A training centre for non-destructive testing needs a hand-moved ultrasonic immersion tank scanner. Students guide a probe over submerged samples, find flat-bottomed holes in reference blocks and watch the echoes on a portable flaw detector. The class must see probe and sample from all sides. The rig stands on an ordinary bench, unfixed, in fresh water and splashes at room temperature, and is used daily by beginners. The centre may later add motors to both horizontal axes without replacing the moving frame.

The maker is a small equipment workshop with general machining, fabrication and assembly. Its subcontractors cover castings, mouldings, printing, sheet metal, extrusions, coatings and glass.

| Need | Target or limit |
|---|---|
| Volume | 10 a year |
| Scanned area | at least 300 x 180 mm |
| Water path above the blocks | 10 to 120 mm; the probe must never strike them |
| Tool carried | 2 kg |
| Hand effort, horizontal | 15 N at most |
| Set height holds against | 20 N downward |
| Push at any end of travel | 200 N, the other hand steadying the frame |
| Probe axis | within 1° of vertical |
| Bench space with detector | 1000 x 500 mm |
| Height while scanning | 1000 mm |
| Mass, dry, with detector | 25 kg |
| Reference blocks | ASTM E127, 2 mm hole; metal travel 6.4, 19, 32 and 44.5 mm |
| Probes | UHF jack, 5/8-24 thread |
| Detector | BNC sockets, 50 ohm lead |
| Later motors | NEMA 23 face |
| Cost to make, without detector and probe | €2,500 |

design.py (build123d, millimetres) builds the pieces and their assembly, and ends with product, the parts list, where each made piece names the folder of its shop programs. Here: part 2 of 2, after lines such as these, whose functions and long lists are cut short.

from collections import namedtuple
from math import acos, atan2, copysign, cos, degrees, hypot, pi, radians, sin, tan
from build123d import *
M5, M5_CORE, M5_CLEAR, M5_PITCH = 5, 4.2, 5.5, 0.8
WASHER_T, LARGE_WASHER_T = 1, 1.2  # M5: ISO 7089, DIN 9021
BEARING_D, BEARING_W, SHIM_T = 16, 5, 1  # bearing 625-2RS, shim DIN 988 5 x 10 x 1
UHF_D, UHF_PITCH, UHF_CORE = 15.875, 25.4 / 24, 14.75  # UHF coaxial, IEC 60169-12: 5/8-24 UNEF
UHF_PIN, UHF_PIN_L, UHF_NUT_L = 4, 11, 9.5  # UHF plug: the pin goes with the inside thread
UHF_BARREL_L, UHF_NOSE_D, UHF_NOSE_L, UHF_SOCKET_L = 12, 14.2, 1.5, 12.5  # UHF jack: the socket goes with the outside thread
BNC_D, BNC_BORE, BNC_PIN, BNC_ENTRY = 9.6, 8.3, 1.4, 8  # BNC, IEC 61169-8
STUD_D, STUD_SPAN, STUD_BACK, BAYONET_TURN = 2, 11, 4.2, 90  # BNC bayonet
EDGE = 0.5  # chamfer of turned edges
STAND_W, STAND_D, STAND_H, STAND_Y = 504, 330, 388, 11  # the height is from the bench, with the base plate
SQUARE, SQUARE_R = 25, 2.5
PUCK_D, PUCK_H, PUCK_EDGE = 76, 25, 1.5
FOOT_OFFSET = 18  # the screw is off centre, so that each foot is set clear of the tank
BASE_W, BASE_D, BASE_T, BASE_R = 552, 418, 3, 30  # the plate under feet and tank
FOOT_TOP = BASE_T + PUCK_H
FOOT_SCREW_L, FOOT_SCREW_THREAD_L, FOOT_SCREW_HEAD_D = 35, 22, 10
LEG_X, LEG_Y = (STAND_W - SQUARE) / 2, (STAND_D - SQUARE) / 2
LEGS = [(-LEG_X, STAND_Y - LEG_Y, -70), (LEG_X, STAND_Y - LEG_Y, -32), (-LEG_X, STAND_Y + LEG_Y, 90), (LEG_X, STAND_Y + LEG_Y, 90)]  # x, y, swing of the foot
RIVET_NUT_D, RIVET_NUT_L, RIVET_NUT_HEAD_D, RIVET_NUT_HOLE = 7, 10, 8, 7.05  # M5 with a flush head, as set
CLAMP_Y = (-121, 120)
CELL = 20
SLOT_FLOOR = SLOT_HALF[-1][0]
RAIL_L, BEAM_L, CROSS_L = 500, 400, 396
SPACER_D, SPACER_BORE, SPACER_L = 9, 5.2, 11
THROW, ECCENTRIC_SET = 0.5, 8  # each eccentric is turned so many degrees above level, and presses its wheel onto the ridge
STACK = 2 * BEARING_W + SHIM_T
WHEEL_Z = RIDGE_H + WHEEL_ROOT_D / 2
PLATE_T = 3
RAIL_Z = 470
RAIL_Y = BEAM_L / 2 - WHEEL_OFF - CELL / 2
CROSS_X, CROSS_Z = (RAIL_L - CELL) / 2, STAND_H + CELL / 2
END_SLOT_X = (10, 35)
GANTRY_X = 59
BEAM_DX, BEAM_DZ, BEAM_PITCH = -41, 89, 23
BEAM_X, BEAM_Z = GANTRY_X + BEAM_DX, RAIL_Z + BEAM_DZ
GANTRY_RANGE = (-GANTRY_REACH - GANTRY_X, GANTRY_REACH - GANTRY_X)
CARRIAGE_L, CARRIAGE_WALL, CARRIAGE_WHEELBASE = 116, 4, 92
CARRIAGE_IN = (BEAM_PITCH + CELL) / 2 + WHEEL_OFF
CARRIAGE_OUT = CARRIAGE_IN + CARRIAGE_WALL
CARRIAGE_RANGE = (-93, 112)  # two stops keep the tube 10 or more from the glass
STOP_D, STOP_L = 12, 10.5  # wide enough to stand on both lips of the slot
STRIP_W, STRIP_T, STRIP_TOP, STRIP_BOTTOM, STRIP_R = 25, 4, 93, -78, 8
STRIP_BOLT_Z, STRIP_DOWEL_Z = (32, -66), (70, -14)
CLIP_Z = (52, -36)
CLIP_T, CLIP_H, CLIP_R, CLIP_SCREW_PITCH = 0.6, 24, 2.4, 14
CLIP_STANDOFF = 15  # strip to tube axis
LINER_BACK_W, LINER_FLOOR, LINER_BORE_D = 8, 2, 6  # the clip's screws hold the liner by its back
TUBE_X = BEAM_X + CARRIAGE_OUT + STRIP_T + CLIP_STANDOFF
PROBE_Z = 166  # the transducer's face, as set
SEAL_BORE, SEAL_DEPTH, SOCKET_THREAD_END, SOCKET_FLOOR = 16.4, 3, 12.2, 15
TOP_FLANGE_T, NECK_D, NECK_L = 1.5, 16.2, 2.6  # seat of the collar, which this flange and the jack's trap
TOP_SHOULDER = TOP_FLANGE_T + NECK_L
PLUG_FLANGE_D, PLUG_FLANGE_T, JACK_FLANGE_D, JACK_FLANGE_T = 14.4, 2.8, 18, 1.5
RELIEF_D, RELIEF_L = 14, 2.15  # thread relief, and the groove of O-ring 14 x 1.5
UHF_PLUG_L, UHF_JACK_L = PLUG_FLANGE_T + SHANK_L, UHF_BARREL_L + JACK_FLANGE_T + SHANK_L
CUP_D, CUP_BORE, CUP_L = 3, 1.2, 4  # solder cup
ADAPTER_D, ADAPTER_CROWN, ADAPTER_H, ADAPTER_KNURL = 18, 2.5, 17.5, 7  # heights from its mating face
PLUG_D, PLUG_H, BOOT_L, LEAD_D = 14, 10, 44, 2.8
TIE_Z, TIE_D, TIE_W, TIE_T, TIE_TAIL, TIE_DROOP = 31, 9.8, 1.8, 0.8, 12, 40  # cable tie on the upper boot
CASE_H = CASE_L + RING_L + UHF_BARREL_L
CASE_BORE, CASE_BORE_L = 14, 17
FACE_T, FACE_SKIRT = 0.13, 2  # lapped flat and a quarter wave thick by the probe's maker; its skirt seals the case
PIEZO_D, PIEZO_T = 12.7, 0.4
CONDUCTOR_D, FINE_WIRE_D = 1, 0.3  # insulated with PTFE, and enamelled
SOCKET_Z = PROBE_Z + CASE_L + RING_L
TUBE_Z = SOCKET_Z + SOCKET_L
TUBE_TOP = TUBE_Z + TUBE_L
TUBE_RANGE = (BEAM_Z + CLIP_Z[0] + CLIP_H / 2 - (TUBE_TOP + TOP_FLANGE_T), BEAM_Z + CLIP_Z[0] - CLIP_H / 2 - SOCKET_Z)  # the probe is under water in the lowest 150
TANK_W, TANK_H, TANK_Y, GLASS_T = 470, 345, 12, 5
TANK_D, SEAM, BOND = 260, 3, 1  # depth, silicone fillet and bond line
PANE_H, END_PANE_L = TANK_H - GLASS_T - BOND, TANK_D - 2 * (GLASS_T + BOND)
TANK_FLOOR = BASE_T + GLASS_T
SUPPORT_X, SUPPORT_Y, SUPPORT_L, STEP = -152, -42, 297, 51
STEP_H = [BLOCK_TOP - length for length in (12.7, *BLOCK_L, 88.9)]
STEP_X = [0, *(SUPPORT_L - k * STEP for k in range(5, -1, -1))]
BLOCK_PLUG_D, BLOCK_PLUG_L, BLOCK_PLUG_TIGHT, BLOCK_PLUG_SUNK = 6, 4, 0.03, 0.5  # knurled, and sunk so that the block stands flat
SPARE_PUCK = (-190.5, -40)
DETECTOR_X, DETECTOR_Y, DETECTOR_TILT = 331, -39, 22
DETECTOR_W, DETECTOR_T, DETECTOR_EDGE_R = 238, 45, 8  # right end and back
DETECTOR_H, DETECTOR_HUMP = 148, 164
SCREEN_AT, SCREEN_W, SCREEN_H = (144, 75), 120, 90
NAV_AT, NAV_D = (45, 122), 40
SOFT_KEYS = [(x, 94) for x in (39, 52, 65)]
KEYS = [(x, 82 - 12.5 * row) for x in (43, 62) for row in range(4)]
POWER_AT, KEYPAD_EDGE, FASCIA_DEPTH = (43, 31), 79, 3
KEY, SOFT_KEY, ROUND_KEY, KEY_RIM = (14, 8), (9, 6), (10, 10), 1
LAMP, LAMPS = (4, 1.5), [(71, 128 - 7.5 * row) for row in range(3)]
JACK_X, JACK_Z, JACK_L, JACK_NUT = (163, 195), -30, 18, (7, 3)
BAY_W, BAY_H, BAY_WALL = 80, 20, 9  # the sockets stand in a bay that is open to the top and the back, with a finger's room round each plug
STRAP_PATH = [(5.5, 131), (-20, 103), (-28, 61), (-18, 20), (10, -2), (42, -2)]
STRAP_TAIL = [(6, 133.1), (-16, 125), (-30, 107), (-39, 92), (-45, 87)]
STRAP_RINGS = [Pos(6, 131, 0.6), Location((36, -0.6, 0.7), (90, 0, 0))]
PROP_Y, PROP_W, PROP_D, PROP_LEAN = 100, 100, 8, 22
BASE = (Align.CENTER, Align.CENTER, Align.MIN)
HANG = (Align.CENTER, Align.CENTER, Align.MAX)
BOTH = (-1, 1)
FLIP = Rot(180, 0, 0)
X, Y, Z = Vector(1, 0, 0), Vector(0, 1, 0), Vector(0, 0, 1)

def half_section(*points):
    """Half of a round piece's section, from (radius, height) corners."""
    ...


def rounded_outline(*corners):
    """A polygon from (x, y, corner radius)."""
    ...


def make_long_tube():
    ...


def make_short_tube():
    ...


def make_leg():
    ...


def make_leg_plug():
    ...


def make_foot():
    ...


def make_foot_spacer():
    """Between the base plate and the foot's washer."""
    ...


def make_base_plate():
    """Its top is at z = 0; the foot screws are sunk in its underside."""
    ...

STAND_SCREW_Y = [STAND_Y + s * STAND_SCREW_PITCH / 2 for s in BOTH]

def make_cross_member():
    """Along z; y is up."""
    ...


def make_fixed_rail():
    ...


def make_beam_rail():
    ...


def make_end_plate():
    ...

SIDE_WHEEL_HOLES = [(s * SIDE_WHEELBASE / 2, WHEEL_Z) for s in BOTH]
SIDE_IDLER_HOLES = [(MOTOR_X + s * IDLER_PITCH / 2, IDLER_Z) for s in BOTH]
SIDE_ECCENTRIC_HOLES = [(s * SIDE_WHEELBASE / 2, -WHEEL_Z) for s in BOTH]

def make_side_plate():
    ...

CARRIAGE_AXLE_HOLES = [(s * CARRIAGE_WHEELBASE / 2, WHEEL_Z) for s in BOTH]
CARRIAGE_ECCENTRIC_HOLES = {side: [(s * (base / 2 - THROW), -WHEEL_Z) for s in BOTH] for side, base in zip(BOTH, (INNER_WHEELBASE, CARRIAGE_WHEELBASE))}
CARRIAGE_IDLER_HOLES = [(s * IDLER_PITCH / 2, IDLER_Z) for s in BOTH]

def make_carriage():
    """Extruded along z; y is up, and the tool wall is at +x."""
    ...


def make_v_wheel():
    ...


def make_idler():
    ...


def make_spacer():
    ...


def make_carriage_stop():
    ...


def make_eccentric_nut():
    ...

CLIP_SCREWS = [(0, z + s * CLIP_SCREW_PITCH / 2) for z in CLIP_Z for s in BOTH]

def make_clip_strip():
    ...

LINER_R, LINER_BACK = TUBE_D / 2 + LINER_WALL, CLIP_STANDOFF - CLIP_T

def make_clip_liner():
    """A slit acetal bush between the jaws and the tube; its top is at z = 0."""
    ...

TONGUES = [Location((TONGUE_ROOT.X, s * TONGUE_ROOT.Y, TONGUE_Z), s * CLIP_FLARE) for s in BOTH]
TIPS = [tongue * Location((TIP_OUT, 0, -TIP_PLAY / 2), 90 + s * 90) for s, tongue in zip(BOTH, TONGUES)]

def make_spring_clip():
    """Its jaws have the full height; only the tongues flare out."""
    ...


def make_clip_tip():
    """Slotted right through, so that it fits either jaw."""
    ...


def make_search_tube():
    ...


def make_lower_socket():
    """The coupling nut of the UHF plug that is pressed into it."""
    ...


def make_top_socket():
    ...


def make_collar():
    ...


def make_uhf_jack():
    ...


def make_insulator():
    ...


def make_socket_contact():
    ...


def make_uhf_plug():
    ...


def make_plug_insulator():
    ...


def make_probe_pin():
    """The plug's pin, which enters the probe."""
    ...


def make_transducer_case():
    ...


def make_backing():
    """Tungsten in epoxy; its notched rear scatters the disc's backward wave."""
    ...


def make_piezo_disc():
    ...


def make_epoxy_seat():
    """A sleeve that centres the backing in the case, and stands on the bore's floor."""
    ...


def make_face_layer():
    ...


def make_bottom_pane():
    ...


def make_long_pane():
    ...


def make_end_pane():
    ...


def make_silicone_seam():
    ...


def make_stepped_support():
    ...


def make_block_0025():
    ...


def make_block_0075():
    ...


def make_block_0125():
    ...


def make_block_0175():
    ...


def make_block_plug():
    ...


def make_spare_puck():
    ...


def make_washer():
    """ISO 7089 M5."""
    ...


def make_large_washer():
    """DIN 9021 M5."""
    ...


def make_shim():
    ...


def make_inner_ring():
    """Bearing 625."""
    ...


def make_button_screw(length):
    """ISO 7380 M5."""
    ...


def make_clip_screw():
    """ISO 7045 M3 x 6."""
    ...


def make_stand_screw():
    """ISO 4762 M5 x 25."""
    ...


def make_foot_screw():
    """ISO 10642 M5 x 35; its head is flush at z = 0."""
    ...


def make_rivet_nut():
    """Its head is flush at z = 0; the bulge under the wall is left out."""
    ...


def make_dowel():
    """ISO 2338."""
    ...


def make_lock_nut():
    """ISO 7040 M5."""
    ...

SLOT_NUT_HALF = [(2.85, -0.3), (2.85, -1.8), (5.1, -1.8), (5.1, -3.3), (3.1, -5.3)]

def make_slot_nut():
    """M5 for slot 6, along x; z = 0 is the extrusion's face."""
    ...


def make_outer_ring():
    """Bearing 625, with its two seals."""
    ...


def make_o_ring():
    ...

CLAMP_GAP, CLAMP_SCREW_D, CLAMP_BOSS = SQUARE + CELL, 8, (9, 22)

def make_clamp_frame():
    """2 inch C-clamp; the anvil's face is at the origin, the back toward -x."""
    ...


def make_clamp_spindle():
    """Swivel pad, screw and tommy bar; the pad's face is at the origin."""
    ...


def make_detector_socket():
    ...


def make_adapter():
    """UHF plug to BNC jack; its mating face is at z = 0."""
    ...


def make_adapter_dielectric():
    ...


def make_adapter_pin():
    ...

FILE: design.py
def make_bnc_plug():
    """Coupling ring with its two bayonet slots, and centre pin."""
    slot, stud_z = STUD_D + 0.1, BNC_ENTRY - STUD_BACK
    track = Plane.XZ * Pos(PLUG_D / 2, stud_z + 0.05) * Rectangle(PLUG_D / 2, slot)
    with BuildPart() as plug:
        Cylinder(PLUG_D / 2, PLUG_H, align=BASE)
        chamfer(plug.edges().filter_by(GeomType.CIRCLE), 1)
        with PolarLocations(PLUG_D / 2, 18):  # grip
            Box(0.6, 0.6, PLUG_H, rotation=(0, 0, 45), align=BASE, mode=Mode.SUBTRACT)
        Cylinder(BNC_D / 2, BNC_ENTRY, align=BASE, mode=Mode.SUBTRACT)
        Box(2 * PLUG_D, slot, stud_z, align=BASE, mode=Mode.SUBTRACT)
        for start in (0, 180):
            revolve(Rot(0, 0, start) * track, Axis.Z, BAYONET_TURN, mode=Mode.SUBTRACT)
        with Locations(*[Location((0, 0, stud_z + 0.05), end) for end in (0, BAYONET_TURN)]):
            Box(2 * PLUG_D, slot, slot, mode=Mode.SUBTRACT)
        with Locations((0, 0, BNC_ENTRY)):
            Cylinder(BNC_PIN / 2, 3.5, align=HANG)
    return plug.part


def make_plug_boot():
    """A plain cuff, and a fluted taper."""
    cuff, root, tip = 13, 6.3, 4
    section = half_section((LEAD_D / 2, 0), (6.5, 0), (6, cuff), (root, cuff), (tip, BOOT_L), (LEAD_D / 2, BOOT_L))
    with BuildPart() as boot:
        revolve(section, Axis.Z)
        with Locations((0, 0, (cuff + BOOT_L) / 2)):
            with PolarLocations((root + tip) / 2, 8):
                Box(0.8, 0.8, BOOT_L - cuff - 2, rotation=(0, degrees(atan2(tip - root, BOOT_L - cuff)), 0), mode=Mode.SUBTRACT)
    return boot.part


def make_cable_tie():
    with BuildPart() as tie:
        Cylinder(TIE_D / 2 + TIE_T, TIE_W)
        with Locations((-TIE_D / 2 - TIE_T, 0)):  # head and tail
            Box(3, 3, TIE_W + TIE_T)
            Box(TIE_TAIL, TIE_W, TIE_T, rotation=(0, -TIE_DROOP, 0), align=(Align.MAX, Align.CENTER, Align.CENTER))
        Hole(TIE_D / 2)
    return tie.part


def fascia_outline():
    return rounded_outline((23, 18, 10), (DETECTOR_W - 18, 18, 8), (DETECTOR_W - 18, 136, 8), (86, 136, 15), (68, 149, 15), (18, 149, 14), (25, 70, 150))


def make_detector_case():
    """Its face is at z = 0."""
    outline = rounded_outline((5, 0, 18), (DETECTOR_W, 0, 18), (DETECTOR_W, DETECTOR_H, 18), (102, DETECTOR_H, 30), (75, DETECTOR_HUMP, 25), (4, DETECTOR_HUMP, 26), (13, 60, 200))
    fascia = fascia_outline()
    with BuildPart() as case:
        extrude(outline, -DETECTOR_T)
        fillet(case.edges().group_by(Axis.Z)[0] + case.edges().group_by(Axis.Z)[-1], DETECTOR_EDGE_R)
        extrude(fascia, -FASCIA_DEPTH, mode=Mode.SUBTRACT)
        with BuildSketch(Plane.XY.offset(-BAY_WALL)):
            with Locations((sum(JACK_X) / 2, DETECTOR_H)):
                RectangleRounded(BAY_W, 2 * BAY_H, DETECTOR_EDGE_R)
        extrude(amount=-DETECTOR_T, mode=Mode.SUBTRACT)
        with Locations(*[Plane.ZX.offset(DETECTOR_H).shift_origin((x, DETECTOR_H, JACK_Z)) for x in JACK_X]):
            Cylinder(BNC_D / 2, BNC_ENTRY + JACK_L, align=HANG, mode=Mode.SUBTRACT)
            with Locations((0, 0, -BNC_ENTRY - JACK_L)):
                Cylinder(*JACK_NUT, align=BASE, mode=Mode.SUBTRACT)
        with Locations(*[(DETECTOR_W / 2 + s * (PROP_W / 2 + 3), PROP_Y, -DETECTOR_T) for s in BOTH]):  # lugs of the prop
            Box(6, 12, 10, align=HANG)
        with Locations((DETECTOR_W / 2, PROP_Y, -DETECTOR_T - PROP_D / 2)):
            Cylinder(PROP_D / 4, PROP_W + 12, rotation=(0, 90, 0), mode=Mode.SUBTRACT)
    return case.part


def key_outline(size, more=0):
    width, height = (v + 2 * more for v in size)
    with BuildSketch() as outline:
        if width > height:
            SlotOverall(width, height)
        else:
            Circle(width / 2)
    return outline.sketch


def make_detector_fascia():
    """It holds keys and dial by their rims."""
    outline = fascia_outline()
    windows = [(KEY, KEYS), (SOFT_KEY, SOFT_KEYS), (ROUND_KEY, [POWER_AT]), ((NAV_D, NAV_D), [NAV_AT])]
    openings, pockets = ([Pos(*at) * key_outline(size, more) for size, spots in windows for at in spots] for more in (0, KEY_RIM))
    with BuildPart() as fascia:
        with BuildSketch():
            add(outline)
            add(openings, mode=Mode.SUBTRACT)
            with Locations(SCREEN_AT):
                Rectangle(SCREEN_W, SCREEN_H, mode=Mode.SUBTRACT)
        extrude(amount=2)
        with BuildSketch():
            add(pockets)
        extrude(amount=KEY_RIM, mode=Mode.SUBTRACT)
        with Locations((KEYPAD_EDGE, DETECTOR_H / 2, 2)):  # seam between keypad and screen bezel
            Box(0.8, DETECTOR_H, 1, mode=Mode.SUBTRACT)
        with BuildSketch(Plane.XY.offset(2)):  # windows of the status lamps
            with Locations(*LAMPS):
                SlotOverall(*LAMP)
        extrude(amount=-EDGE, mode=Mode.SUBTRACT)
    return fascia.part


def make_detector_screen():
    with BuildPart() as screen:
        Box(SCREEN_W, SCREEN_H, 1.5, align=BASE)
    return screen.part


def make_detector_key(size):
    cap, rim = key_outline(size), key_outline(size, KEY_RIM)
    with BuildPart() as key:
        extrude(cap, 4)
        chamfer(key.edges().group_by(Axis.Z)[-1], EDGE)
        extrude(rim, KEY_RIM)
    return key.part


def make_detector_dial():
    blank, opening, pocket = make_detector_key((NAV_D, NAV_D)), key_outline(ROUND_KEY), key_outline(ROUND_KEY, KEY_RIM)
    with BuildPart() as dial:
        add(blank)
        extrude(opening, 4, mode=Mode.SUBTRACT)
        extrude(pocket, KEY_RIM, mode=Mode.SUBTRACT)
    return dial.part


def ribbon(path, tangents, front, width):
    with BuildPart() as strap:
        with BuildSketch(Plane.XY.offset(front)):
            with BuildLine():
                Spline(*path, tangents=tangents)
                offset(amount=2, side=Side.LEFT)
            make_face()
        extrude(amount=width, dir=(0, 0, -1))
    return strap.part


def make_detector_strap():
    return ribbon(STRAP_PATH, ((-1, -0.5), (1, 0.1)), -6, 18)


def make_strap_tail():
    return ribbon(STRAP_TAIL, ((-1, -0.2), (-1, -0.5)), -10, 10)


def make_strap_ring():
    with BuildPart() as eye:
        Torus(5.5, 1.2)
    return eye.part


TILT = radians(DETECTOR_TILT)
DETECTOR_Z = DETECTOR_EDGE_R * (1 - cos(TILT)) + (DETECTOR_T - DETECTOR_EDGE_R) * sin(TILT)
DETECTOR = Location((DETECTOR_X, DETECTOR_Y, DETECTOR_Z), (90 - DETECTOR_TILT, 0, 0))
FASCIA = DETECTOR * Pos(0, 0, -FASCIA_DEPTH)
PROP_HINGE = (DETECTOR * Pos(DETECTOR_W / 2, PROP_Y, -DETECTOR_T - PROP_D / 2)).position


def make_detector_prop():
    length = (PROP_HINGE.Z - PROP_D / 2) / cos(radians(PROP_LEAN))
    with BuildPart() as prop:
        with BuildSketch(Plane.YZ):
            SlotCenterPoint((0, -length / 2), (0, 0), PROP_D)
        extrude(amount=PROP_W / 2, both=True)
        Cylinder(PROP_D / 4, PROP_W + 12, rotation=(0, 90, 0))
        with Locations((0, 0, -length / 2)):
            Box(PROP_W - 20, PROP_D, length - 20, mode=Mode.SUBTRACT)
    return prop.part


# ---------------------------------------------------------------- Places
def facing(at, way, along=None):
    """A place whose z points the given way."""
    return Location(Plane(at, x_dir=along, z_dir=way))


# An axle's seat lies on the inner face of its wall, with z toward the roller.
Axle = namedtuple("Axle", "number carrier seat wall kind head_outside")


def wall_axles(carrier, origin, way, along, wall, heads_outside, **holes):
    """The axles in one wall, from its holes by kind."""
    for kind, spots in holes.items():
        throw, turn = (THROW, radians(ECCENTRIC_SET)) if kind == "eccentric" else (0, 0)
        for sense, (u, height) in zip(BOTH, spots):
            aside = along * sense * cos(turn) + Z * sin(turn)
            yield carrier, facing(Vector(origin) + along * u + Z * height + aside * throw, way, aside), wall, kind, heads_outside and not throw


def lay_axles():
    found = []
    for n, s in enumerate(BOTH, 1):
        found += wall_axles(f"Side plate-{n}", (GANTRY_X, s * BEAM_L / 2, RAIL_Z), Y * -s, X, PLATE_T, False,
                            idler=SIDE_IDLER_HOLES, fixed=SIDE_WHEEL_HOLES, eccentric=SIDE_ECCENTRIC_HOLES)
    for s, idlers in zip(BOTH, (CARRIAGE_IDLER_HOLES, [])):
        found += wall_axles("Carriage-1", (BEAM_X + s * CARRIAGE_IN, 0, BEAM_Z), X * -s, Y, CARRIAGE_WALL, True,
                            idler=idlers, fixed=CARRIAGE_AXLE_HOLES, eccentric=CARRIAGE_ECCENTRIC_HOLES[s])
    return [Axle(number, *axle) for number, axle in enumerate(found, 1)]


AXLES = lay_axles()
WHEELS = [a for a in AXLES if a.kind != "idler"]
IDLERS = [a for a in AXLES if a.kind == "idler"]
ECCENTRICS = [a for a in AXLES if a.kind == "eccentric"]
LOCKED = [a for a in AXLES if a.kind != "eccentric"]
UPPER_WHEELS = [a for a in AXLES if a.kind == "fixed"]


def hub(axle):
    return axle.seat * Pos(0, 0, (SPACER_L if axle.kind == "idler" else WASHER_T) + STACK / 2)


def axle_end(axle, outside):
    return axle.seat * Pos(0, 0, -axle.wall) * FLIP if outside else hub(axle) * Pos(0, 0, STACK / 2)


BEARINGS = [hub(a) * Pos(0, 0, z) for a in AXLES for z in (-STACK / 2, SHIM_T / 2)]
CORNERS = [(s, t) for s in BOTH for t in BOTH]
RAIL_ENDS = [facing((s * (RAIL_L / 2 + PLATE_T), t * RAIL_Y, RAIL_Z + v * CELL / 2), (s, 0, 0)) for s, t in CORNERS for v in BOTH]
BEAM_ENDS = [facing((BEAM_X + t * BEAM_PITCH / 2, s * (BEAM_L / 2 + PLATE_T), BEAM_Z + v * CELL / 2), (0, s, 0)) for s, t in CORNERS for v in BOTH]
END_SLOTS = [facing((s * RAIL_L / 2, t * (CROSS_L / 2 - x), CROSS_Z), (s, 0, 0), (0, 1, 0)) for s, t in CORNERS for x in END_SLOT_X]
STAND_NUTS = [Pos(s * CROSS_X, y, STAND_H) for s in BOTH for y in STAND_SCREW_Y]
STOP_SLOTS = [facing((BEAM_X - (BEAM_PITCH + CELL) / 2, y + s * (CARRIAGE_L + STOP_D) / 2, BEAM_Z + CELL / 2), (-1, 0, 0), (0, 1, 0)) for s, y in zip(BOTH, CARRIAGE_RANGE)]
FOOT_SEATS = [Pos(x, y, FOOT_TOP - SPACER_L) for x, y, _ in LEGS]
CLIPS = [Pos(TUBE_X - CLIP_STANDOFF, 0, BEAM_Z + z) for z in CLIP_Z]
BLOCKS = [Pos(SUPPORT_X + x + STEP / 2, SUPPORT_Y, TANK_FLOOR + z) for x, z in zip(STEP_X[1:5], STEP_H[1:5])]
PANE_Z = BASE_T + TANK_H - PANE_H / 2


def on_tube(z):
    return Pos(TUBE_X, 0, z)


# Mating faces of the probe's jack, the tube's plug and the tube's jack
PROBE_JACK = on_tube(PROBE_Z + CASE_H)
TUBE_PLUG = on_tube(SOCKET_Z + SOCKET_FLOOR - PLUG_FLANGE_T) * FLIP
TUBE_JACK = on_tube(TUBE_TOP + TOP_SHOULDER + JACK_FLANGE_T + UHF_BARREL_L)
JACKS = [DETECTOR * facing((x, DETECTOR_H - BNC_ENTRY, JACK_Z), (0, 1, 0)) for x in JACK_X]
PLUGS = [mouth * Pos(0, 0, -BNC_ENTRY) for mouth in (TUBE_JACK * Pos(0, 0, ADAPTER_H), JACKS[0])]

if __name__ == "__main__":
    long_tube, short_tube, leg, leg_plug, foot = make_long_tube(), make_short_tube(), make_leg(), make_leg_plug(), make_foot()
    cross_member, fixed_rail, beam_rail, end_plate, side_plate = make_cross_member(), make_fixed_rail(), make_beam_rail(), make_end_plate(), make_side_plate()
    v_wheel, idler, spacer, eccentric_nut, carriage_stop = make_v_wheel(), make_idler(), make_spacer(), make_eccentric_nut(), make_carriage_stop()
    spring_clip, clip_tip, insulator, socket_contact, block_plug = make_spring_clip(), make_clip_tip(), make_insulator(), make_socket_contact(), make_block_plug()
    clip_liner, stand_screw, rivet_nut, dowel, strap_ring = make_clip_liner(), make_stand_screw(), make_rivet_nut(), make_dowel(), make_strap_ring()
    screw = {length: make_button_screw(length) for length in (8, 12, 16, 22, 25, 35)}
    foot_spacer, foot_screw = make_foot_spacer(), make_foot_screw()
    washer, shim, inner_ring, outer_ring = make_washer(), make_shim(), make_inner_ring(), make_outer_ring()
    large_washer, lock_nut, slot_nut, clip_screw = make_large_washer(), make_lock_nut(), make_slot_nut(), make_clip_screw()
    clamp_frame, clamp_spindle, long_pane, end_pane = make_clamp_frame(), make_clamp_spindle(), make_long_pane(), make_end_pane()
    bnc_jack, bnc_plug, plug_boot = make_detector_socket(), make_bnc_plug(), make_plug_boot()
    key, soft_key, round_key = make_detector_key(KEY), make_detector_key(SOFT_KEY), make_detector_key(ROUND_KEY)

    assembly = Compound(children=[
        *[Location((0, STAND_Y + s * LEG_Y, STAND_H - SQUARE / 2), 90 + s * 90) * long_tube for s in BOTH],  # Long tube
        *[Location((s * LEG_X, STAND_Y, STAND_H - SQUARE / 2), s * 90) * short_tube for s in BOTH],  # Short tube
        *[Pos(x, y, FOOT_TOP) * leg for x, y, _ in LEGS],  # Leg
        *[Pos(x, y, FOOT_TOP) * leg_plug for x, y, _ in LEGS],  # Leg plug
        *[Location((x, y, BASE_T), swing) * Pos(FOOT_OFFSET, 0) * foot for x, y, swing in LEGS],  # Foot
        *[place * FLIP * large_washer for place in FOOT_SEATS],  # Foot washer
        *[Pos(x, y, BASE_T) * foot_spacer for x, y, _ in LEGS],  # Foot spacer
        Pos(0, STAND_Y, BASE_T) * make_base_plate(),  # Base plate-1
        *[Pos(x, y, 0) * FLIP * foot_screw for x, y, _ in LEGS],  # Foot screw
        *[facing((s * CROSS_X, 0, CROSS_Z), (0, 1, 0), (-1, 0, 0)) * cross_member for s in BOTH],  # Cross member
        *[facing((s * (RAIL_L + PLATE_T) / 2 + t * PLATE_T / 2, t * CROSS_L / 2, STAND_H), (-t, 0, 0), (0, -t, 0)) * end_plate for s, t in CORNERS],  # End plate
        *[facing((0, s * RAIL_Y, RAIL_Z), (s, 0, 0), (0, s, 0)) * fixed_rail for s in BOTH],  # Fixed rail
        *[place * screw[12] for place in RAIL_ENDS + BEAM_ENDS],  # Rail screw
        *[place * slot_nut for place in END_SLOTS + STOP_SLOTS],  # Slot nut
        *[place * Pos(0, 0, PLATE_T) * screw[8] for place in END_SLOTS],  # Frame screw
        *[place * rivet_nut for place in STAND_NUTS],  # Rivet nut
        *[place * Pos(0, 0, CELL / 2 + SLOT_FLOOR) * stand_screw for place in STAND_NUTS],  # Stand screw
        *[Pos(CROSS_X, y, STAND_H - SQUARE) * clamp_frame for y in CLAMP_Y],  # Clamp frame
        *[Pos(CROSS_X, y, STAND_H + CELL) * clamp_spindle for y in CLAMP_Y],  # Clamp spindle
        *[Location((GANTRY_X, s * (BEAM_L + PLATE_T) / 2 + PLATE_T / 2, RAIL_Z), (90, 0, 0)) * side_plate for s in BOTH],  # Side plate
        *[facing((BEAM_X + s * BEAM_PITCH / 2, 0, BEAM_Z), (0, -s, 0), (s, 0, 0)) * beam_rail for s in BOTH],  # Beam rail
        Location((BEAM_X, 0, BEAM_Z), (90, 0, 0)) * make_carriage(),  # Carriage-1
        *[hub(a) * v_wheel for a in WHEELS],  # V-wheel
        *[hub(a) * idler for a in IDLERS],  # Idler
        *[place * outer_ring for place in BEARINGS],  # Bearing outer ring
        *[place * inner_ring for place in BEARINGS],  # Bearing inner ring
        *[hub(a) * Pos(0, 0, -SHIM_T / 2) * shim for a in AXLES],  # Shim
        *[a.seat * washer for a in WHEELS],  # Wheel washer
        *[place * spacer for place in [a.seat for a in IDLERS] + FOOT_SEATS],  # Spacer
        *[axle_end(a, a.head_outside) * screw[25] for a in UPPER_WHEELS],  # Wheel screw
        *[axle_end(a, a.head_outside) * screw[22] for a in ECCENTRICS],  # Eccentric screw
        *[axle_end(a, a.head_outside) * screw[35] for a in IDLERS],  # Idler screw
        *[axle_end(a, not a.head_outside) * lock_nut for a in LOCKED],  # Lock nut
        *[axle_end(a, True) * Pos(-THROW, 0) * eccentric_nut for a in ECCENTRICS],  # Eccentric nut
        *[place * carriage_stop for place in STOP_SLOTS],  # Carriage stop
        *[place * Pos(0, 0, STOP_L) * screw[16] for place in STOP_SLOTS],  # Stop screw
        facing((BEAM_X + CARRIAGE_OUT, 0, BEAM_Z), (1, 0, 0), (0, 1, 0)) * make_clip_strip(),  # Clip strip-1
        *[facing((BEAM_X + CARRIAGE_OUT + STRIP_T, 0, BEAM_Z + z), (1, 0, 0)) * screw[16] for z in STRIP_BOLT_Z],  # Strip screw
        *[facing((BEAM_X + CARRIAGE_IN, 0, BEAM_Z + z), (-1, 0, 0)) * lock_nut for z in STRIP_BOLT_Z],  # Strip nut
        *[facing((BEAM_X + CARRIAGE_IN, 0, BEAM_Z + z), (1, 0, 0)) * dowel for z in STRIP_DOWEL_Z],  # Strip dowel
        *[place * spring_clip for place in CLIPS],  # Spring clip
        *[place * Pos(CLIP_STANDOFF, 0, CLIP_H / 2) * clip_liner for place in CLIPS],  # Clip liner
        *[place * tip * clip_tip for place in CLIPS for tip in TIPS],  # Clip tip
        *[facing((TUBE_X - LINER_BACK + LINER_FLOOR, y, BEAM_Z + z), (1, 0, 0)) * clip_screw for y, z in CLIP_SCREWS],  # Clip screw
        on_tube(TUBE_Z) * make_search_tube(),  # Search tube-1
        on_tube(SOCKET_Z) * make_lower_socket(),  # Lower socket-1
        on_tube(TUBE_TOP) * make_top_socket(),  # Top socket-1
        on_tube(TUBE_TOP + TOP_FLANGE_T) * make_collar(),  # Collar-1
        TUBE_JACK * make_uhf_jack(),  # UHF jack-1
        TUBE_JACK * insulator,  # Insulator-1
        TUBE_JACK * socket_contact,  # Socket contact-1
        TUBE_PLUG * make_uhf_plug(),  # UHF plug-1
        TUBE_PLUG * make_plug_insulator(),  # Plug insulator-1
        TUBE_PLUG * make_probe_pin(),  # Probe pin-1
        PROBE_JACK * insulator,  # Probe insulator-1
        PROBE_JACK * socket_contact,  # Probe contact-1
        on_tube(PROBE_Z) * make_transducer_case(),  # Transducer case-1
        on_tube(PROBE_Z) * make_face_layer(),  # Face layer-1
        on_tube(PROBE_Z + FACE_T) * make_piezo_disc(),  # Piezo disc-1
        on_tube(PROBE_Z + FACE_T + PIEZO_T) * make_backing(),  # Backing-1
        on_tube(PROBE_Z) * make_epoxy_seat(),  # Epoxy seat-1
        on_tube(SOCKET_Z + RELIEF_L / 2) * make_o_ring(),  # O-ring-1
        TUBE_JACK * make_adapter(),  # Adapter-1
        TUBE_JACK * make_adapter_dielectric(),  # Adapter dielectric-1
        TUBE_JACK * make_adapter_pin(),  # Adapter pin-1
        *[place * bnc_plug for place in PLUGS],  # BNC plug
        *[place * Pos(0, 0, PLUG_H) * plug_boot for place in PLUGS],  # Plug boot
        PLUGS[0] * Pos(0, 0, PLUG_H + TIE_Z) * make_cable_tie(),  # Cable tie-1
        Pos(0, TANK_Y, TANK_FLOOR - GLASS_T / 2) * make_bottom_pane(),  # Bottom pane-1
        *[Location((0, TANK_Y + s * (TANK_D - GLASS_T) / 2, PANE_Z), (90, 0, 0)) * long_pane for s in BOTH],  # Long pane
        *[facing((s * (TANK_W - GLASS_T) / 2, TANK_Y, PANE_Z), (1, 0, 0), (0, 1, 0)) * end_pane for s in BOTH],  # End pane
        Pos(0, TANK_Y, TANK_FLOOR) * make_silicone_seam(),  # Silicone seam-1
        Pos(SUPPORT_X, SUPPORT_Y, TANK_FLOOR) * make_stepped_support(),  # Stepped support-1
        BLOCKS[0] * make_block_0025(),  # Block 0025-1
        BLOCKS[1] * make_block_0075(),  # Block 0075-1
        BLOCKS[2] * make_block_0125(),  # Block 0125-1
        BLOCKS[3] * make_block_0175(),  # Block 0175-1
        *[place * Pos(0, 0, BLOCK_PLUG_SUNK) * block_plug for place in BLOCKS],  # Block plug
        Pos(*SPARE_PUCK, TANK_FLOOR) * make_spare_puck(),  # Spare puck-1
        DETECTOR * make_detector_case(),  # Detector case-1
        FASCIA * make_detector_fascia(),  # Detector fascia-1
        FASCIA * Pos(*SCREEN_AT) * make_detector_screen(),  # Detector screen-1
        FASCIA * Pos(*NAV_AT) * make_detector_dial(),  # Detector dial-1
        *[FASCIA * Pos(*at) * key for at in KEYS],  # Detector key
        *[FASCIA * Pos(*at) * soft_key for at in SOFT_KEYS],  # Detector soft key
        FASCIA * Pos(*NAV_AT) * round_key,  # Detector enter key-1
        FASCIA * Pos(*POWER_AT) * round_key,  # Detector power key-1
        *[place * bnc_jack for place in JACKS],  # Detector socket
        DETECTOR * make_detector_strap(),  # Detector strap-1
        DETECTOR * make_strap_tail(),  # Detector strap tail-1
        *[DETECTOR * place * strap_ring for place in STRAP_RINGS],  # Detector strap ring
        Location(PROP_HINGE, (PROP_LEAN, 0, 0)) * make_detector_prop(),  # Detector prop-1
    ])

    # ------------------------------------------------------------ Names of copies
    def copies(name, first, last):
        return [f"{name}-{n}" for n in range(first, last + 1)]

    def copy_on(axle, name, among):
        return f"{name}-{[a.number for a in among].index(axle.number) + 1}"

    def roller(axle):
        return copy_on(axle, "Idler", IDLERS) if axle.kind == "idler" else copy_on(axle, "V-wheel", WHEELS)

    def roller_body(axle):
        return roller(axle).lower().replace("-", " ")

    def rings(axle, which):
        return copies(f"Bearing {which} ring", 2 * axle.number - 1, 2 * axle.number)

    def fittings(axle):
        """Stand-off, screw and nut of an axle."""
        if axle.kind == "idler":
            return [copy_on(axle, "Spacer", IDLERS), copy_on(axle, "Idler screw", IDLERS), copy_on(axle, "Lock nut", LOCKED)]
        if axle.kind == "fixed":
            return [copy_on(axle, "Wheel washer", WHEELS), copy_on(axle, "Wheel screw", UPPER_WHEELS), copy_on(axle, "Lock nut", LOCKED)]
        return [copy_on(axle, "Wheel washer", WHEELS), copy_on(axle, "Eccentric screw", ECCENTRICS), copy_on(axle, "Eccentric nut", ECCENTRICS)]

    def carrier_body(axle):
        return "carriage" if axle.carrier == "Carriage-1" else "gantry"

    def fixed_on(body):
        return [name for a in AXLES if carrier_body(a) == body for name in (*rings(a, "inner"), f"Shim-{a.number}", *fittings(a))]

    def track(axle):
        rail = "Beam rail" if axle.carrier == "Carriage-1" else "Fixed rail"
        return f"{rail}-{1 if sum(way_of(axle.seat)) > 0 else 2}"

    def way_of(place):
        return place.z_axis.direction

    # ------------------------------------------------------------ Steps of assembly
    def put(names, way=None, travel=40):
        names = [names] if isinstance(names, str) else names
        return {"put": names} if way is None else {"put": names, "from": [round(v, 6) for v in way], "travel": travel}

    def roller_group(axle):
        way, pairs = way_of(axle.seat), [list(pair) for pair in zip(rings(axle, "outer"), rings(axle, "inner"))]
        return {"group": roller_body(axle), "steps": [put(roller(axle)), put(pairs[0], -way, 12), put(f"Shim-{axle.number}", way, 12), put(pairs[1], way, 12)]}

    def axle_group(axle):
        """Roller and stand-off are threaded onto their screw, which keeps them in line."""
        way, (stand_off, bolt, _) = way_of(axle.seat), fittings(axle)
        return {"group": f"axle {axle.number}", "steps": [put(bolt), put("@" + roller_body(axle), -way), put(stand_off, -way)]}

    def axle_steps(axle):
        way, (stand_off, bolt, nut), group = way_of(axle.seat), fittings(axle), f"@axle {axle.number}"
        if axle.carrier != "Carriage-1":
            return [put(group, way), put(nut, -way)]
        mouth = Y * copysign(CARRIAGE_L / 2, axle.seat.position.Y)  # parts inside the carriage come in by its open end

        def inside(name, lift):
            return {"put": [name], "path": [list(way * lift), list(mouth)]}

        if axle.head_outside:  # the screw goes through the wall first, and the rest is threaded onto it
            return [put(bolt, -way, 45), inside(stand_off, 32 if axle.kind == "idler" else 22), inside("@" + roller_body(axle), 21), inside(nut, 10)]
        return [inside(group, 11), put(nut, -way)]

    def steps_on(carrier):
        return [step for a in AXLES if a.carrier == carrier for step in axle_steps(a)]

    def plug_in(n):
        place = PLUGS[n - 1]
        return put([f"BNC plug-{n}", f"Plug boot-{n}"], way_of(place)) | {"turn": {"at": list(place.position), "axis": list(way_of(place)), "angle": BAYONET_TURN}}

    def made(folder, material, finish, **more):
        return {"folder": folder, "material": material, "finish": finish, **more}

    def thread(male, d, pitch, start, end):
        return [{"male": male, "d": d, "pitch": pitch, "from": [0, 0, start], "to": [0, 0, end]}]

    def glass(size):
        return {"bought": f"float glass {GLASS_T} mm, {size[0]} x {size[1]}, edges ground", "material": "glass", "finish": "clear"}

    def detector_part(finish, grams):
        return {"bought": "portable ultrasonic flaw detector, 100 to 400 V pulser, with its own protected battery pack", "material": "ABS", "finish": finish, "grams": grams}

    def probe_part(material, finish, grams, **more):
        return {"bought": "ultrasonic immersion transducer, 5 MHz, 12.7 mm element, unfocused, damped, with UHF jack", "material": material, "finish": finish, "grams": grams, **more}

    def jack_thread(mouth):
        return thread(True, UHF_D, UHF_PITCH, mouth - UHF_BARREL_L + RELIEF_L, mouth - UHF_NOSE_L)

    def lead_end(body, plug, sense):
        return [[body, list((plug * Pos(0, 0, z)).position), list(way_of(plug) * sense)] for z in (PLUG_H, PLUG_H + BOOT_L)][::sense]

    def laid(body, points):
        """A cable through all points but the first and the last, which give its heading."""
        return [[body, list(at), list((Vector(after) - Vector(before)).normalized())] for before, at, after in zip(points, points[1:], points[2:])]

    def slack_wire(low, high, radius, height, turns=4, steps=32):
        """A wire up the tube's axis, coiled at its top: the jack is soldered to it outside, and then pressed in."""
        coil = [(on_tube(high - height * (1 - k / steps)) * Rot(0, 0, 360 * turns * k / steps) * Pos(radius * sin(pi * k / steps) ** 2, 0)).position for k in range(steps + 1)]
        foot_end, coil_start, top_end = (["tube", [TUBE_X, 0, z], [0, 0, 1]] for z in (low, high - height, high))
        return [foot_end, coil_start, *laid("tube", coil[2:-2]), top_end]

    def straight_wire(start, end):
        return [["tube", list(at), list((Vector(end) - Vector(start)).normalized())] for at in (start, end)]

    CUP_Z = [(place * Pos(0, 0, -length - CUP_L)).position.Z for place, length in ((PROBE_JACK, UHF_JACK_L), (TUBE_PLUG, UHF_PLUG_L), (TUBE_JACK, UHF_JACK_L))]
    GROUND_WAY = [(TUBE_X + d / 2, 0, PROBE_Z + z) for d, z in ((PIEZO_D + FINE_WIRE_D, FACE_T + PIEZO_T / 2), (CASE_BORE - FINE_WIRE_D, FACE_SKIRT - FINE_WIRE_D))]
    STEEL, EXTRUDED, ANODISED, POWDER = "mild steel S235", "aluminium 6063-T6", "#1c1e24 anodised aluminium", "#1e2128 paint"
    BLOCK_NAMES = ["Block 0025", "Block 0075", "Block 0125", "Block 0175"]
    DETECTOR_PARTS = [f"Detector {name}-1" for name in ("case", "fascia", "screen", "dial", "enter key", "power key", "strap", "strap tail", "prop")]
    DETECTOR_PARTS += copies("Detector key", 1, len(KEYS)) + copies("Detector soft key", 1, len(SOFT_KEYS)) + copies("Detector socket", 1, 2) + copies("Detector strap ring", 1, 2)
    WALL_PANES = copies("Long pane", 1, 2) + copies("End pane", 1, 2)
    ADAPTER, ADAPTER_PARTS = "coaxial adapter, UHF plug to BNC jack", ["Adapter-1", "Adapter dielectric-1", "Adapter pin-1"]
    UHF_JACK, UHF_JACK_PARTS = "coaxial UHF jack, press-in with knurled shank, solder cup", ["UHF jack-1", "Insulator-1", "Socket contact-1"]
    UHF_PLUG, UHF_PLUG_PARTS = "coaxial UHF plug body without coupling nut, knurled shank, solder cup", ["UHF plug-1", "Plug insulator-1", "Probe pin-1"]
    PROBE_PARTS = ["Transducer case-1", "Face layer-1", "Piezo disc-1", "Backing-1", "Epoxy seat-1", "Probe insulator-1", "Probe contact-1"]
    LEAD = "coaxial lead RG-174, 50 ohm, with booted BNC plugs"
    LEAD_WAY = [(294, 100, 258), (304, 95, 187), (332, 90, 89), (352, 100, 30), (345, 135, 2), (300, 140, 2), (290, 85, 2), (345, 45, 2), (385, 100, 20), (429, 115, 119), (469, 95, 161)]

    product = {
        "name": "Ultrasonic immersion tank scanner",
        "yearly": 10,
        "pieces": {
            # The stand's bare steel lies under a clear lacquer
            "Long tube": made("long_tube", STEEL, "steel"),
            "Short tube": made("short_tube", STEEL, "steel"),
            "Leg": made("leg", STEEL, "steel"),
            "Leg plug": made("leg_plug", STEEL, "steel"),
            "Foot": made("foot", "rubber NR", "black rubber"),
            "Foot spacer": made("foot_spacer", "aluminium 6061-T6", "aluminium"),
            "Base plate": made("base_plate", "aluminium 6061-T6", "aluminium"),
            # These four are sawn from their suppliers' stock profiles; the rig has no extrusion die of its own
            "Cross member": made("cross_member", EXTRUDED, ANODISED),
            "Fixed rail": made("fixed_rail", EXTRUDED, ANODISED),
            "Beam rail": made("beam_rail", EXTRUDED, ANODISED),
            "Carriage": made("carriage", EXTRUDED, ANODISED),
            "End plate": made("end_plate", STEEL, POWDER),
            "Side plate": made("side_plate", STEEL, POWDER),
            "V-wheel": made("v_wheel", "acetal (POM)", "black plastic"),
            "Idler": made("idler", "acetal (POM)", "black plastic"),
            "Spacer": made("spacer", "aluminium 6061-T6", "aluminium"),
            "Carriage stop": made("carriage_stop", "aluminium 6061-T6", "aluminium"),
            "Eccentric nut": made("eccentric_nut", "stainless steel 303", "stainless steel"),
            "Clip strip": made("clip_strip", "stainless steel 304", "stainless steel"),
            "Spring clip": made("spring_clip", "stainless spring steel 301", "polished stainless steel", flexible=True),
            "Clip liner": made("clip_liner", "acetal (POM)", "white plastic"),
            "Clip tip": made("clip_tip", "PA12", "black plastic"),
            "Search tube": made("search_tube", "stainless steel 304", "polished stainless steel"),
            "Lower socket": made("lower_socket", "stainless steel 304", "polished stainless steel", threads=thread(False, UHF_D, UHF_PITCH, SEAL_DEPTH, SOCKET_THREAD_END)),
            "Top socket": made("top_socket", "stainless steel 304", "stainless steel"),
            "Collar": made("collar", "acetal (POM)", "black plastic"),
            "Stepped support": made("stepped_support", "PVC", "black plastic"),
            **{name: made(name.lower().replace(" ", "_"), "aluminium 7075-T6", "anodised aluminium") for name in BLOCK_NAMES},
            "Block plug": made("block_plug", "aluminium 7075-T6", "anodised aluminium"),
            "Rail screw": {"bought": "ISO7380 M5x12", "finish": "blackened steel"},
            "Frame screw": {"bought": "ISO7380 M5x8", "finish": "blackened steel"},
            "Wheel screw": {"bought": "ISO7380 M5x25", "finish": "blackened steel"},
            "Idler screw": {"bought": "ISO7380 M5x35", "finish": "zinc steel"},
            "Strip screw": {"bought": "ISO7380 M5x16", "finish": "zinc steel"},
            # These five have no lock nut, and are bought with a polyamide locking patch to DIN 267-28
            "Eccentric screw": {"bought": "ISO7380 M5x22", "finish": "zinc steel"},
            "Stop screw": {"bought": "ISO7380 M5x16", "finish": "zinc steel"},
            "Foot screw": {"bought": "ISO10642 M5x35", "material": "stainless steel", "finish": "stainless steel",
                           "threads": thread(True, M5, M5_PITCH, FOOT_SCREW_THREAD_L - FOOT_SCREW_L, -FOOT_SCREW_L)},
            "Clip screw": {"bought": "ISO7045 M3x6", "finish": "stainless steel"},
            "Stand screw": {"bought": "ISO4762 M5x25", "finish": "blackened steel"},

            "Rivet nut": {"bought": "blind rivet nut M5, small countersunk head, knurled, grip 0.5 to 2", "material": "steel", "finish": "zinc steel",
                          "threads": thread(False, M5, M5_PITCH, -3, -RIVET_NUT_L)},
            "Strip dowel": {"bought": "ISO2338 3x8", "finish": "stainless steel"},
            "Lock nut": {"bought": "ISO7040 M5"},
            "Strip nut": {"bought": "ISO7040 M5"},
            "Foot washer": {"bought": "large washer DIN 9021 5.3 x 15 x 1.2", "material": "stainless steel", "finish": "stainless steel"},
            "Wheel washer": {"bought": "ISO7089 M5"},
            "Shim": {"bought": "precision shim washer DIN 988 5 x 10 x 1", "material": "steel", "finish": "steel"},
            "Slot nut": {"bought": "T-slot nut M5, 20 series, slot 6", "material": "steel", "finish": "zinc steel", "threads": thread(False, M5, M5_PITCH, SLOT_NUT_HALF[0][1], SLOT_NUT_HALF[-1][1])},
            # 625-2RS, sealed on both sides
            "Bearing outer ring": {"bought": "BEARING 625"},
            "Bearing inner ring": {"bought": "BEARING 625"},
            "O-ring": {"bought": "ORING 14x1.5", "material": "rubber EPDM"},  # squeezed 20%; its silicone grease also keeps the thread from galling
            "Clamp frame": {"bought": "C-clamp 2 inch", "material": "cast iron", "finish": "black paint", "grams": 85,
                            "threads": thread(False, CLAMP_SCREW_D, 1.25, *(CLAMP_GAP + z for z in CLAMP_BOSS))},
            "Clamp spindle": {"bought": "C-clamp 2 inch", "material": "steel", "finish": "zinc steel", "grams": 30, "threads": thread(True, CLAMP_SCREW_D, 1.25, 52, 7)},
            # One bought, sealed probe, tuned and tested by its maker; any other with a UHF jack takes its place
            "Transducer case": probe_part("stainless steel", "stainless steel", 40, threads=jack_thread(CASE_H)),
            "Piezo disc": probe_part("ceramic", "gold", 0.4),
            "Backing": probe_part("tungsten-filled epoxy resin", "dark grey plastic", 12),
            "Epoxy seat": probe_part("epoxy resin", "grey plastic", 1),
            "Face layer": probe_part("epoxy resin", "black plastic", 0.1),
            "Probe insulator": probe_part("PTFE", "white plastic", 2.5),
            "Probe contact": probe_part("phosphor bronze", "gold", 4),
            "UHF jack": {"bought": UHF_JACK, "material": "brass", "finish": "nickel", "grams": 17, "threads": jack_thread(0)},
            "Insulator": {"bought": UHF_JACK, "material": "PTFE", "finish": "white plastic", "grams": 2.5},
            "Socket contact": {"bought": UHF_JACK, "material": "phosphor bronze", "finish": "gold", "grams": 4},
            "UHF plug": {"bought": UHF_PLUG, "material": "brass", "finish": "nickel", "grams": 6},
            "Plug insulator": {"bought": UHF_PLUG, "material": "PTFE", "finish": "white plastic", "grams": 2},
            "Probe pin": {"bought": UHF_PLUG, "material": "brass", "finish": "gold", "grams": 3},
            "Adapter dielectric": {"bought": ADAPTER, "material": "PTFE", "finish": "white plastic", "grams": 2},
            "Adapter pin": {"bought": ADAPTER, "material": "brass", "finish": "gold", "grams": 2},
            "Adapter": {"bought": ADAPTER, "material": "brass", "finish": "nickel", "grams": 12, "threads": thread(False, UHF_D, UHF_PITCH, -UHF_NUT_L, 0)},
            "BNC plug": {"bought": LEAD, "material": "brass", "finish": "nickel", "grams": 6},
            "Plug boot": {"bought": LEAD, "material": "rubber", "finish": "black rubber", "grams": 4},
            "Cable tie": {"bought": "cable tie 1.8 x 71, trimmed", "material": "PA6", "finish": "black plastic"},
            "Bottom pane": glass((TANK_W, TANK_D)),
            "Long pane": glass((TANK_W, PANE_H)),
            "End pane": glass((END_PANE_L, PANE_H)),
            "Silicone seam": {"bought": "aquarium silicone sealant", "material": "silicone", "finish": "#9fc9c0 plastic"},
            "Spare puck": {"bought": "ice hockey puck 76 x 25", "material": "rubber", "finish": "black rubber", "grams": 160},
            "Detector case": detector_part("#55565c plastic", 1500),
            "Detector fascia": detector_part("#3a3b40 plastic", 40),
            "Detector screen": detector_part("#23222c plastic", 80),
            "Detector dial": detector_part("#2c2d31 plastic", 3),
            "Detector key": detector_part("#26272b plastic", 0.2),
            "Detector soft key": detector_part("#d8c93a plastic", 0.1),
            "Detector enter key": detector_part("#d8c93a plastic", 0.2),
            "Detector power key": detector_part("#2f6b55 plastic", 0.2),
            "Detector socket": detector_part("nickel", 6),
            "Detector strap": detector_part("black rubber", 10),
            "Detector strap tail": detector_part("black rubber", 2),
            "Detector strap ring": detector_part("steel", 1),
            "Detector prop": detector_part("#3a3b40 plastic", 40),
        },
        "bodies": {
            "frame": [],
            "gantry": copies("Side plate", 1, 2) + copies("Beam rail", 1, 2) + copies("Rail screw", 9, 16) + copies("Slot nut", 9, 10) + copies("Carriage stop", 1, 2)
            + copies("Stop screw", 1, 2) + fixed_on("gantry"),
            "carriage": ["Carriage-1", "Clip strip-1"] + copies("Strip screw", 1, 2) + copies("Strip nut", 1, 2) + copies("Spring clip", 1, 2) + copies("Clip tip", 1, 4)
            + copies("Clip liner", 1, 2) + copies("Clip screw", 1, 4) + copies("Strip dowel", 1, 2) + fixed_on("carriage"),
            "tube": ["Search tube-1", "Lower socket-1", "Top socket-1", "Collar-1", *UHF_JACK_PARTS, *UHF_PLUG_PARTS, *PROBE_PARTS,
                     "O-ring-1", *ADAPTER_PARTS, "BNC plug-1", "Plug boot-1", "Cable tie-1"],
            **{roller_body(a): [roller(a), *rings(a, "outer")] for a in AXLES},
        },
        "joins": [
            # MIG welds, dressed flush on top
            *[[long, short, "weld"] for long in copies("Long tube", 1, 2) for short in copies("Short tube", 1, 2)],
            *[[f"Leg-{n + 1}", tube, "weld"] for n in range(4) for tube in (f"Long tube-{n // 2 + 1}", f"Short tube-{n % 2 + 1}", f"Leg plug-{n + 1}")],
            *[[f"Rivet nut-{n + 1}", f"Short tube-{n // 2 + 1}", "crimp"] for n in range(4)],
            *[[pin, "Carriage-1", "press"] for pin in copies("Strip dowel", 1, 2)],
            *[[outer, roller(a), "press"] for a in AXLES for outer in rings(a, "outer")],
            *[[f"Clip tip-{n + 1}", f"Spring clip-{n // 2 + 1}", "glue"] for n in range(4)],
            # Tin-silver solder seals the tube and carries the signal's return
            ["Lower socket-1", "Search tube-1", "solder"], ["Top socket-1", "Search tube-1", "solder"],
            ["UHF plug-1", "Lower socket-1", "press"], ["UHF jack-1", "Top socket-1", "press"],  # by their knurls, up to their flanges
            ["Plug insulator-1", "UHF plug-1", "press"], ["Probe pin-1", "Plug insulator-1", "press"],  # as the plug is sold
            ["BNC plug-1", "Adapter-1", "snap"], ["BNC plug-2", "Detector socket-1", "snap"],  # bayonets, kept shut by a sprung detent inside each plug
            ["Cable tie-1", "Plug boot-1", "tie"],
            ["Detector fascia-1", "Detector case-1", "glue"], ["Detector screen-1", "Detector case-1", "glue"],  # fixed by the detector's maker
            *[[name, "Silicone seam-1", "glue"] for name in ("Bottom pane-1", *WALL_PANES)],
            ["Bottom pane-1", "Base plate-1", "rests"],
            ["Stepped support-1", "Bottom pane-1", "rests"], ["Spare puck-1", "Bottom pane-1", "rests"],
            *[[f"{name}-1", "Stepped support-1", "rests"] for name in BLOCK_NAMES],
            *[[f"Block plug-{n}", f"{name}-1", "press"] for n, name in enumerate(BLOCK_NAMES, 1)],  # knurled, and put in wet with sealant
        ],
        # All three axes are pushed by hand: the rig has no motors, belts or encoders, and its idlers carry nothing.
        # Gantry and carriage lie level, and stay put by the drag of their preloaded wheels.
        "joints": [
            {"name": "Y gantry", "type": "slide", "on": "frame", "moves": "gantry", "at": [GANTRY_X, 0, RAIL_Z], "axis": [1, 0, 0], "range": GANTRY_RANGE},
            {"name": "X carriage", "type": "slide", "on": "gantry", "moves": "carriage", "at": [BEAM_X, 0, BEAM_Z], "axis": [0, 1, 0], "range": CARRIAGE_RANGE},
            {"name": "Z tube", "type": "turn-slide", "on": "carriage", "moves": "tube", "at": [TUBE_X, 0, BEAM_Z], "axis": [0, 0, 1], "range": TUBE_RANGE,
             "comes_out": True, "holds_by": ["Clip liner-1", "Search tube-1"]},  # the lower clip squeezes its liner as hard
            *[{"name": roller_body(a), "type": "hinge", "on": carrier_body(a), "moves": roller_body(a), "at": list(hub(a).position), "axis": list(way_of(a.seat))} for a in AXLES],
        ],
        # The eccentric nuts pinch each rail between its upper and lower wheels
        "couples": [{"follows": roller_body(a), "drive": "X carriage" if a.carrier == "Carriage-1" else "Y gantry", "between": [roller(a), track(a)], "friction": True} for a in WHEELS],
        "stops": [
            # At each end the leading lower wheel of each side plate meets the flat of its end plate, at 55 MPa under 200 N; one pair is named
            {"joint": "Y gantry", "at": GANTRY_RANGE[0], "between": ["V-wheel-3", "End plate-1"]},
            {"joint": "Y gantry", "at": GANTRY_RANGE[1], "between": ["V-wheel-4", "End plate-3"]},
            {"joint": "X carriage", "at": CARRIAGE_RANGE[0], "between": ["Carriage-1", "Carriage stop-1"]},
            {"joint": "X carriage", "at": CARRIAGE_RANGE[1], "between": ["Carriage-1", "Carriage stop-2"]},
            {"joint": "Z tube.slide", "at": TUBE_RANGE[0], "between": ["Collar-1", "Clip liner-1"]},
        ],
        "drives": [],
        "tools": [{"on": "Transducer case-1", "at": [TUBE_X, 0, PROBE_Z], "payload_kg": 0.5}],
        # Supply: the detector's own battery pack; the gantry has no supply rail, motor, brake, encoder or stop button.
        # Sensor: the piezo disc, on the detector's pulser and receiver socket (pulses of 100 to 400 V, under 1 mA on average).
        # Out: lead, adapter pin, the jack's contact, conductor in the tube, the plug's pin, probe contact, signal wire, back electrode.
        # Back: front electrode, ground wire, case, lower socket, tube, top socket, jack, adapter, screen of the lead.
        "cables": [
            # The lead is tied nowhere: it hangs loose past the frame, and the moving tube draws slack from the loop on the table
            {"d": LEAD_D, "finish": "black rubber", "through": [
                *lead_end("tube", PLUGS[0], 1),
                ["tube", [88, 0, 785], [1, 0, 0]], ["tube", [123, 0, 754], [0.65, 0.1, -0.75]], ["tube", [160, 15, 705], [0.5, 0.2, -0.85]],
                ["frame", [236, 90, 458], [0.2, 0.1, -1]], ["frame", [262, 95, 403], [0.4, 0, -1]],
                *laid("frame", [(262, 95, 403), *LEAD_WAY, (499, 77, 197)]),
                ["frame", [499, 73, 200], [0.2, -1, 0.2]],
                *lead_end("frame", PLUGS[1], -1)]},
            {"d": CONDUCTOR_D, "finish": "white plastic", "through": slack_wire(CUP_Z[1], CUP_Z[2], 6, 70)},
            {"d": FINE_WIRE_D, "finish": "copper", "through": straight_wire((TUBE_X, 0, PROBE_Z + FACE_T + PIEZO_T), (TUBE_X, 0, CUP_Z[0]))},
            {"d": FINE_WIRE_D, "finish": "copper", "through": straight_wire(*GROUND_WAY)},
        ],
        "order": [
            put("Long tube-1"), put(copies("Short tube", 1, 2), Y), put("Long tube-2", Y),
            put(copies("Leg", 1, 4), -Z), put(copies("Leg plug", 1, 4), -Z), put(copies("Rivet nut", 1, 4), Z),
            put(copies("Foot", 1, 4), -Z), put(copies("Spacer", 7, 10), -Z), put(copies("Foot washer", 1, 4), -Z),
            put(copies("Foot spacer", 1, 4), -Z), put("Base plate-1", -Z), put(copies("Foot screw", 1, 4), -Z),
            *[roller_group(a) for a in AXLES],
            *[axle_group(a) for a in AXLES if not a.head_outside],
            {"group": "carriage", "steps": [
                put("Carriage-1"), put(copies("Strip dowel", 1, 2), X), *steps_on("Carriage-1"),
                put("Clip strip-1", X), put(copies("Strip screw", 1, 2), X), {"put": copies("Strip nut", 1, 2), "path": [[-10, 0, 0], [0, 0, -WHEEL_Z], [0, CARRIAGE_L, 0]]},
                put(copies("Spring clip", 1, 2), X), put("Clip liner-1", Z, 30), put("Clip liner-2", Z, 30), put(copies("Clip screw", 1, 4), X),
                *[put([f"Clip tip-{n}", f"Clip tip-{n + 2}"], tongue.x_axis.direction, 15) for n, tongue in enumerate(TONGUES, 1)]]},
            {"group": "rear plate", "steps": [put("Side plate-2"), *steps_on("Side plate-2")]},
            *[{"group": f"cross member {n + 1}", "steps": [
                put(f"Cross member-{n + 1}"),
                *[put(copies("Slot nut", 4 * n + 2 * k + 1, 4 * n + 2 * k + 2), Y * s, CROSS_L / 2) for k, s in enumerate(BOTH)]]} for n in range(2)],
            {"group": "gantry", "steps": [
                put("Side plate-1"), *steps_on("Side plate-1"),
                put(copies("Beam rail", 1, 2), Y), put(copies("Rail screw", 9, 12), -Y),
                put(copies("Slot nut", 9, 10), Y, BEAM_L), put("@carriage", Y, BEAM_L),
                put(copies("Carriage stop", 1, 2), -X), put(copies("Stop screw", 1, 2), -X),
                put("@rear plate", Y, 60), put(copies("Rail screw", 13, 16), Y),
                put(copies("Fixed rail", 1, 2), -X, RAIL_L),
                put(copies("End plate", 1, 2), -X), put(copies("Rail screw", 1, 4), -X),
                put(copies("End plate", 3, 4), X), put(copies("Rail screw", 5, 8), X),
                put("@cross member 1", -Z), put(copies("Frame screw", 1, 4), -X),
                put("@cross member 2", -Z), put(copies("Frame screw", 5, 8), X)]},
            put("@gantry", Z), put(copies("Stand screw", 1, 4), Z),
            *[put([f"Clamp frame-{n}", f"Clamp spindle-{n}"], -X) for n in (1, 2)],
            *[{"group": name.lower(), "steps": [put(f"{name}-1"), put(f"Block plug-{n}", -Z, 10)]} for n, name in enumerate(BLOCK_NAMES, 1)],
            # Each bead of silicone is laid as its pane is set, not all at once
            {"group": "tank", "steps": [
                put("Bottom pane-1"), {"put": ["Silicone seam-1"], "in_place": "poured"}, *[put(name, way) for name, way in zip(WALL_PANES, (-Y, Y, -X, X))],
                put(["Stepped support-1", "Spare puck-1"], Z, TANK_H), *[put("@" + name.lower(), Z, TANK_H) for name in BLOCK_NAMES]]},
            put("@tank", -X, STAND_W + PUCK_D),
            # Plug and jack are each soldered to the conductor before they are pressed in
            {"group": "transducer", "steps": [put(PROBE_PARTS), put("O-ring-1", Z)]},
            {"group": "search tube", "steps": [
                put("Search tube-1"), put("Lower socket-1", -Z), put("Top socket-1", Z), put("Collar-1", Z),
                put(UHF_PLUG_PARTS, -Z), put(UHF_JACK_PARTS, Z), put("@transducer", -Z), put(ADAPTER_PARTS, Z)]},
            put("@search tube", Z, 500),
            plug_in(1), {"put": ["Cable tie-1"], "in_place": "tied"},
            put(DETECTOR_PARTS, X),
            plug_in(2),
        ],
        "show": [
            {"move": {"X carriage": SUPPORT_Y, "Z tube.slide": -30}, "seconds": 1},
            {"move": {"Y gantry": BLOCKS[0].position.X - TUBE_X}, "seconds": 1.5},
            {"move": {"X carriage": 90, "Z tube.slide": 50}, "seconds": 1},
            {"move": {"Y gantry": 90}, "seconds": 1.3},
            {"move": {"X carriage": -70}, "seconds": 0.8},
            {"move": {"Y gantry": 0, "X carriage": 0, "Z tube.slide": 0}, "seconds": 0.9},
        ],
        "beside": ["Detector case-1"],  # it stands on the table by itself
        "carries": [{"on": ["Clip strip-1"], "newtons": 20}],  # the 2 kg tool that the gantry is rated for
        "spec": {
            "grams": 22700,
            "loads": [{"on": "Search tube-1", "newtons": 20, "way": [0, 0, -1]}, {"on": "Carriage-1", "newtons": 10, "way": [1, 0, 0]},
                      *[{"joint": joint, "newtons": 200} for joint in ("Y gantry", "X carriage", "Z tube.slide")]],  # a hand's full push against the stops, while the other hand holds the frame
        },
    }
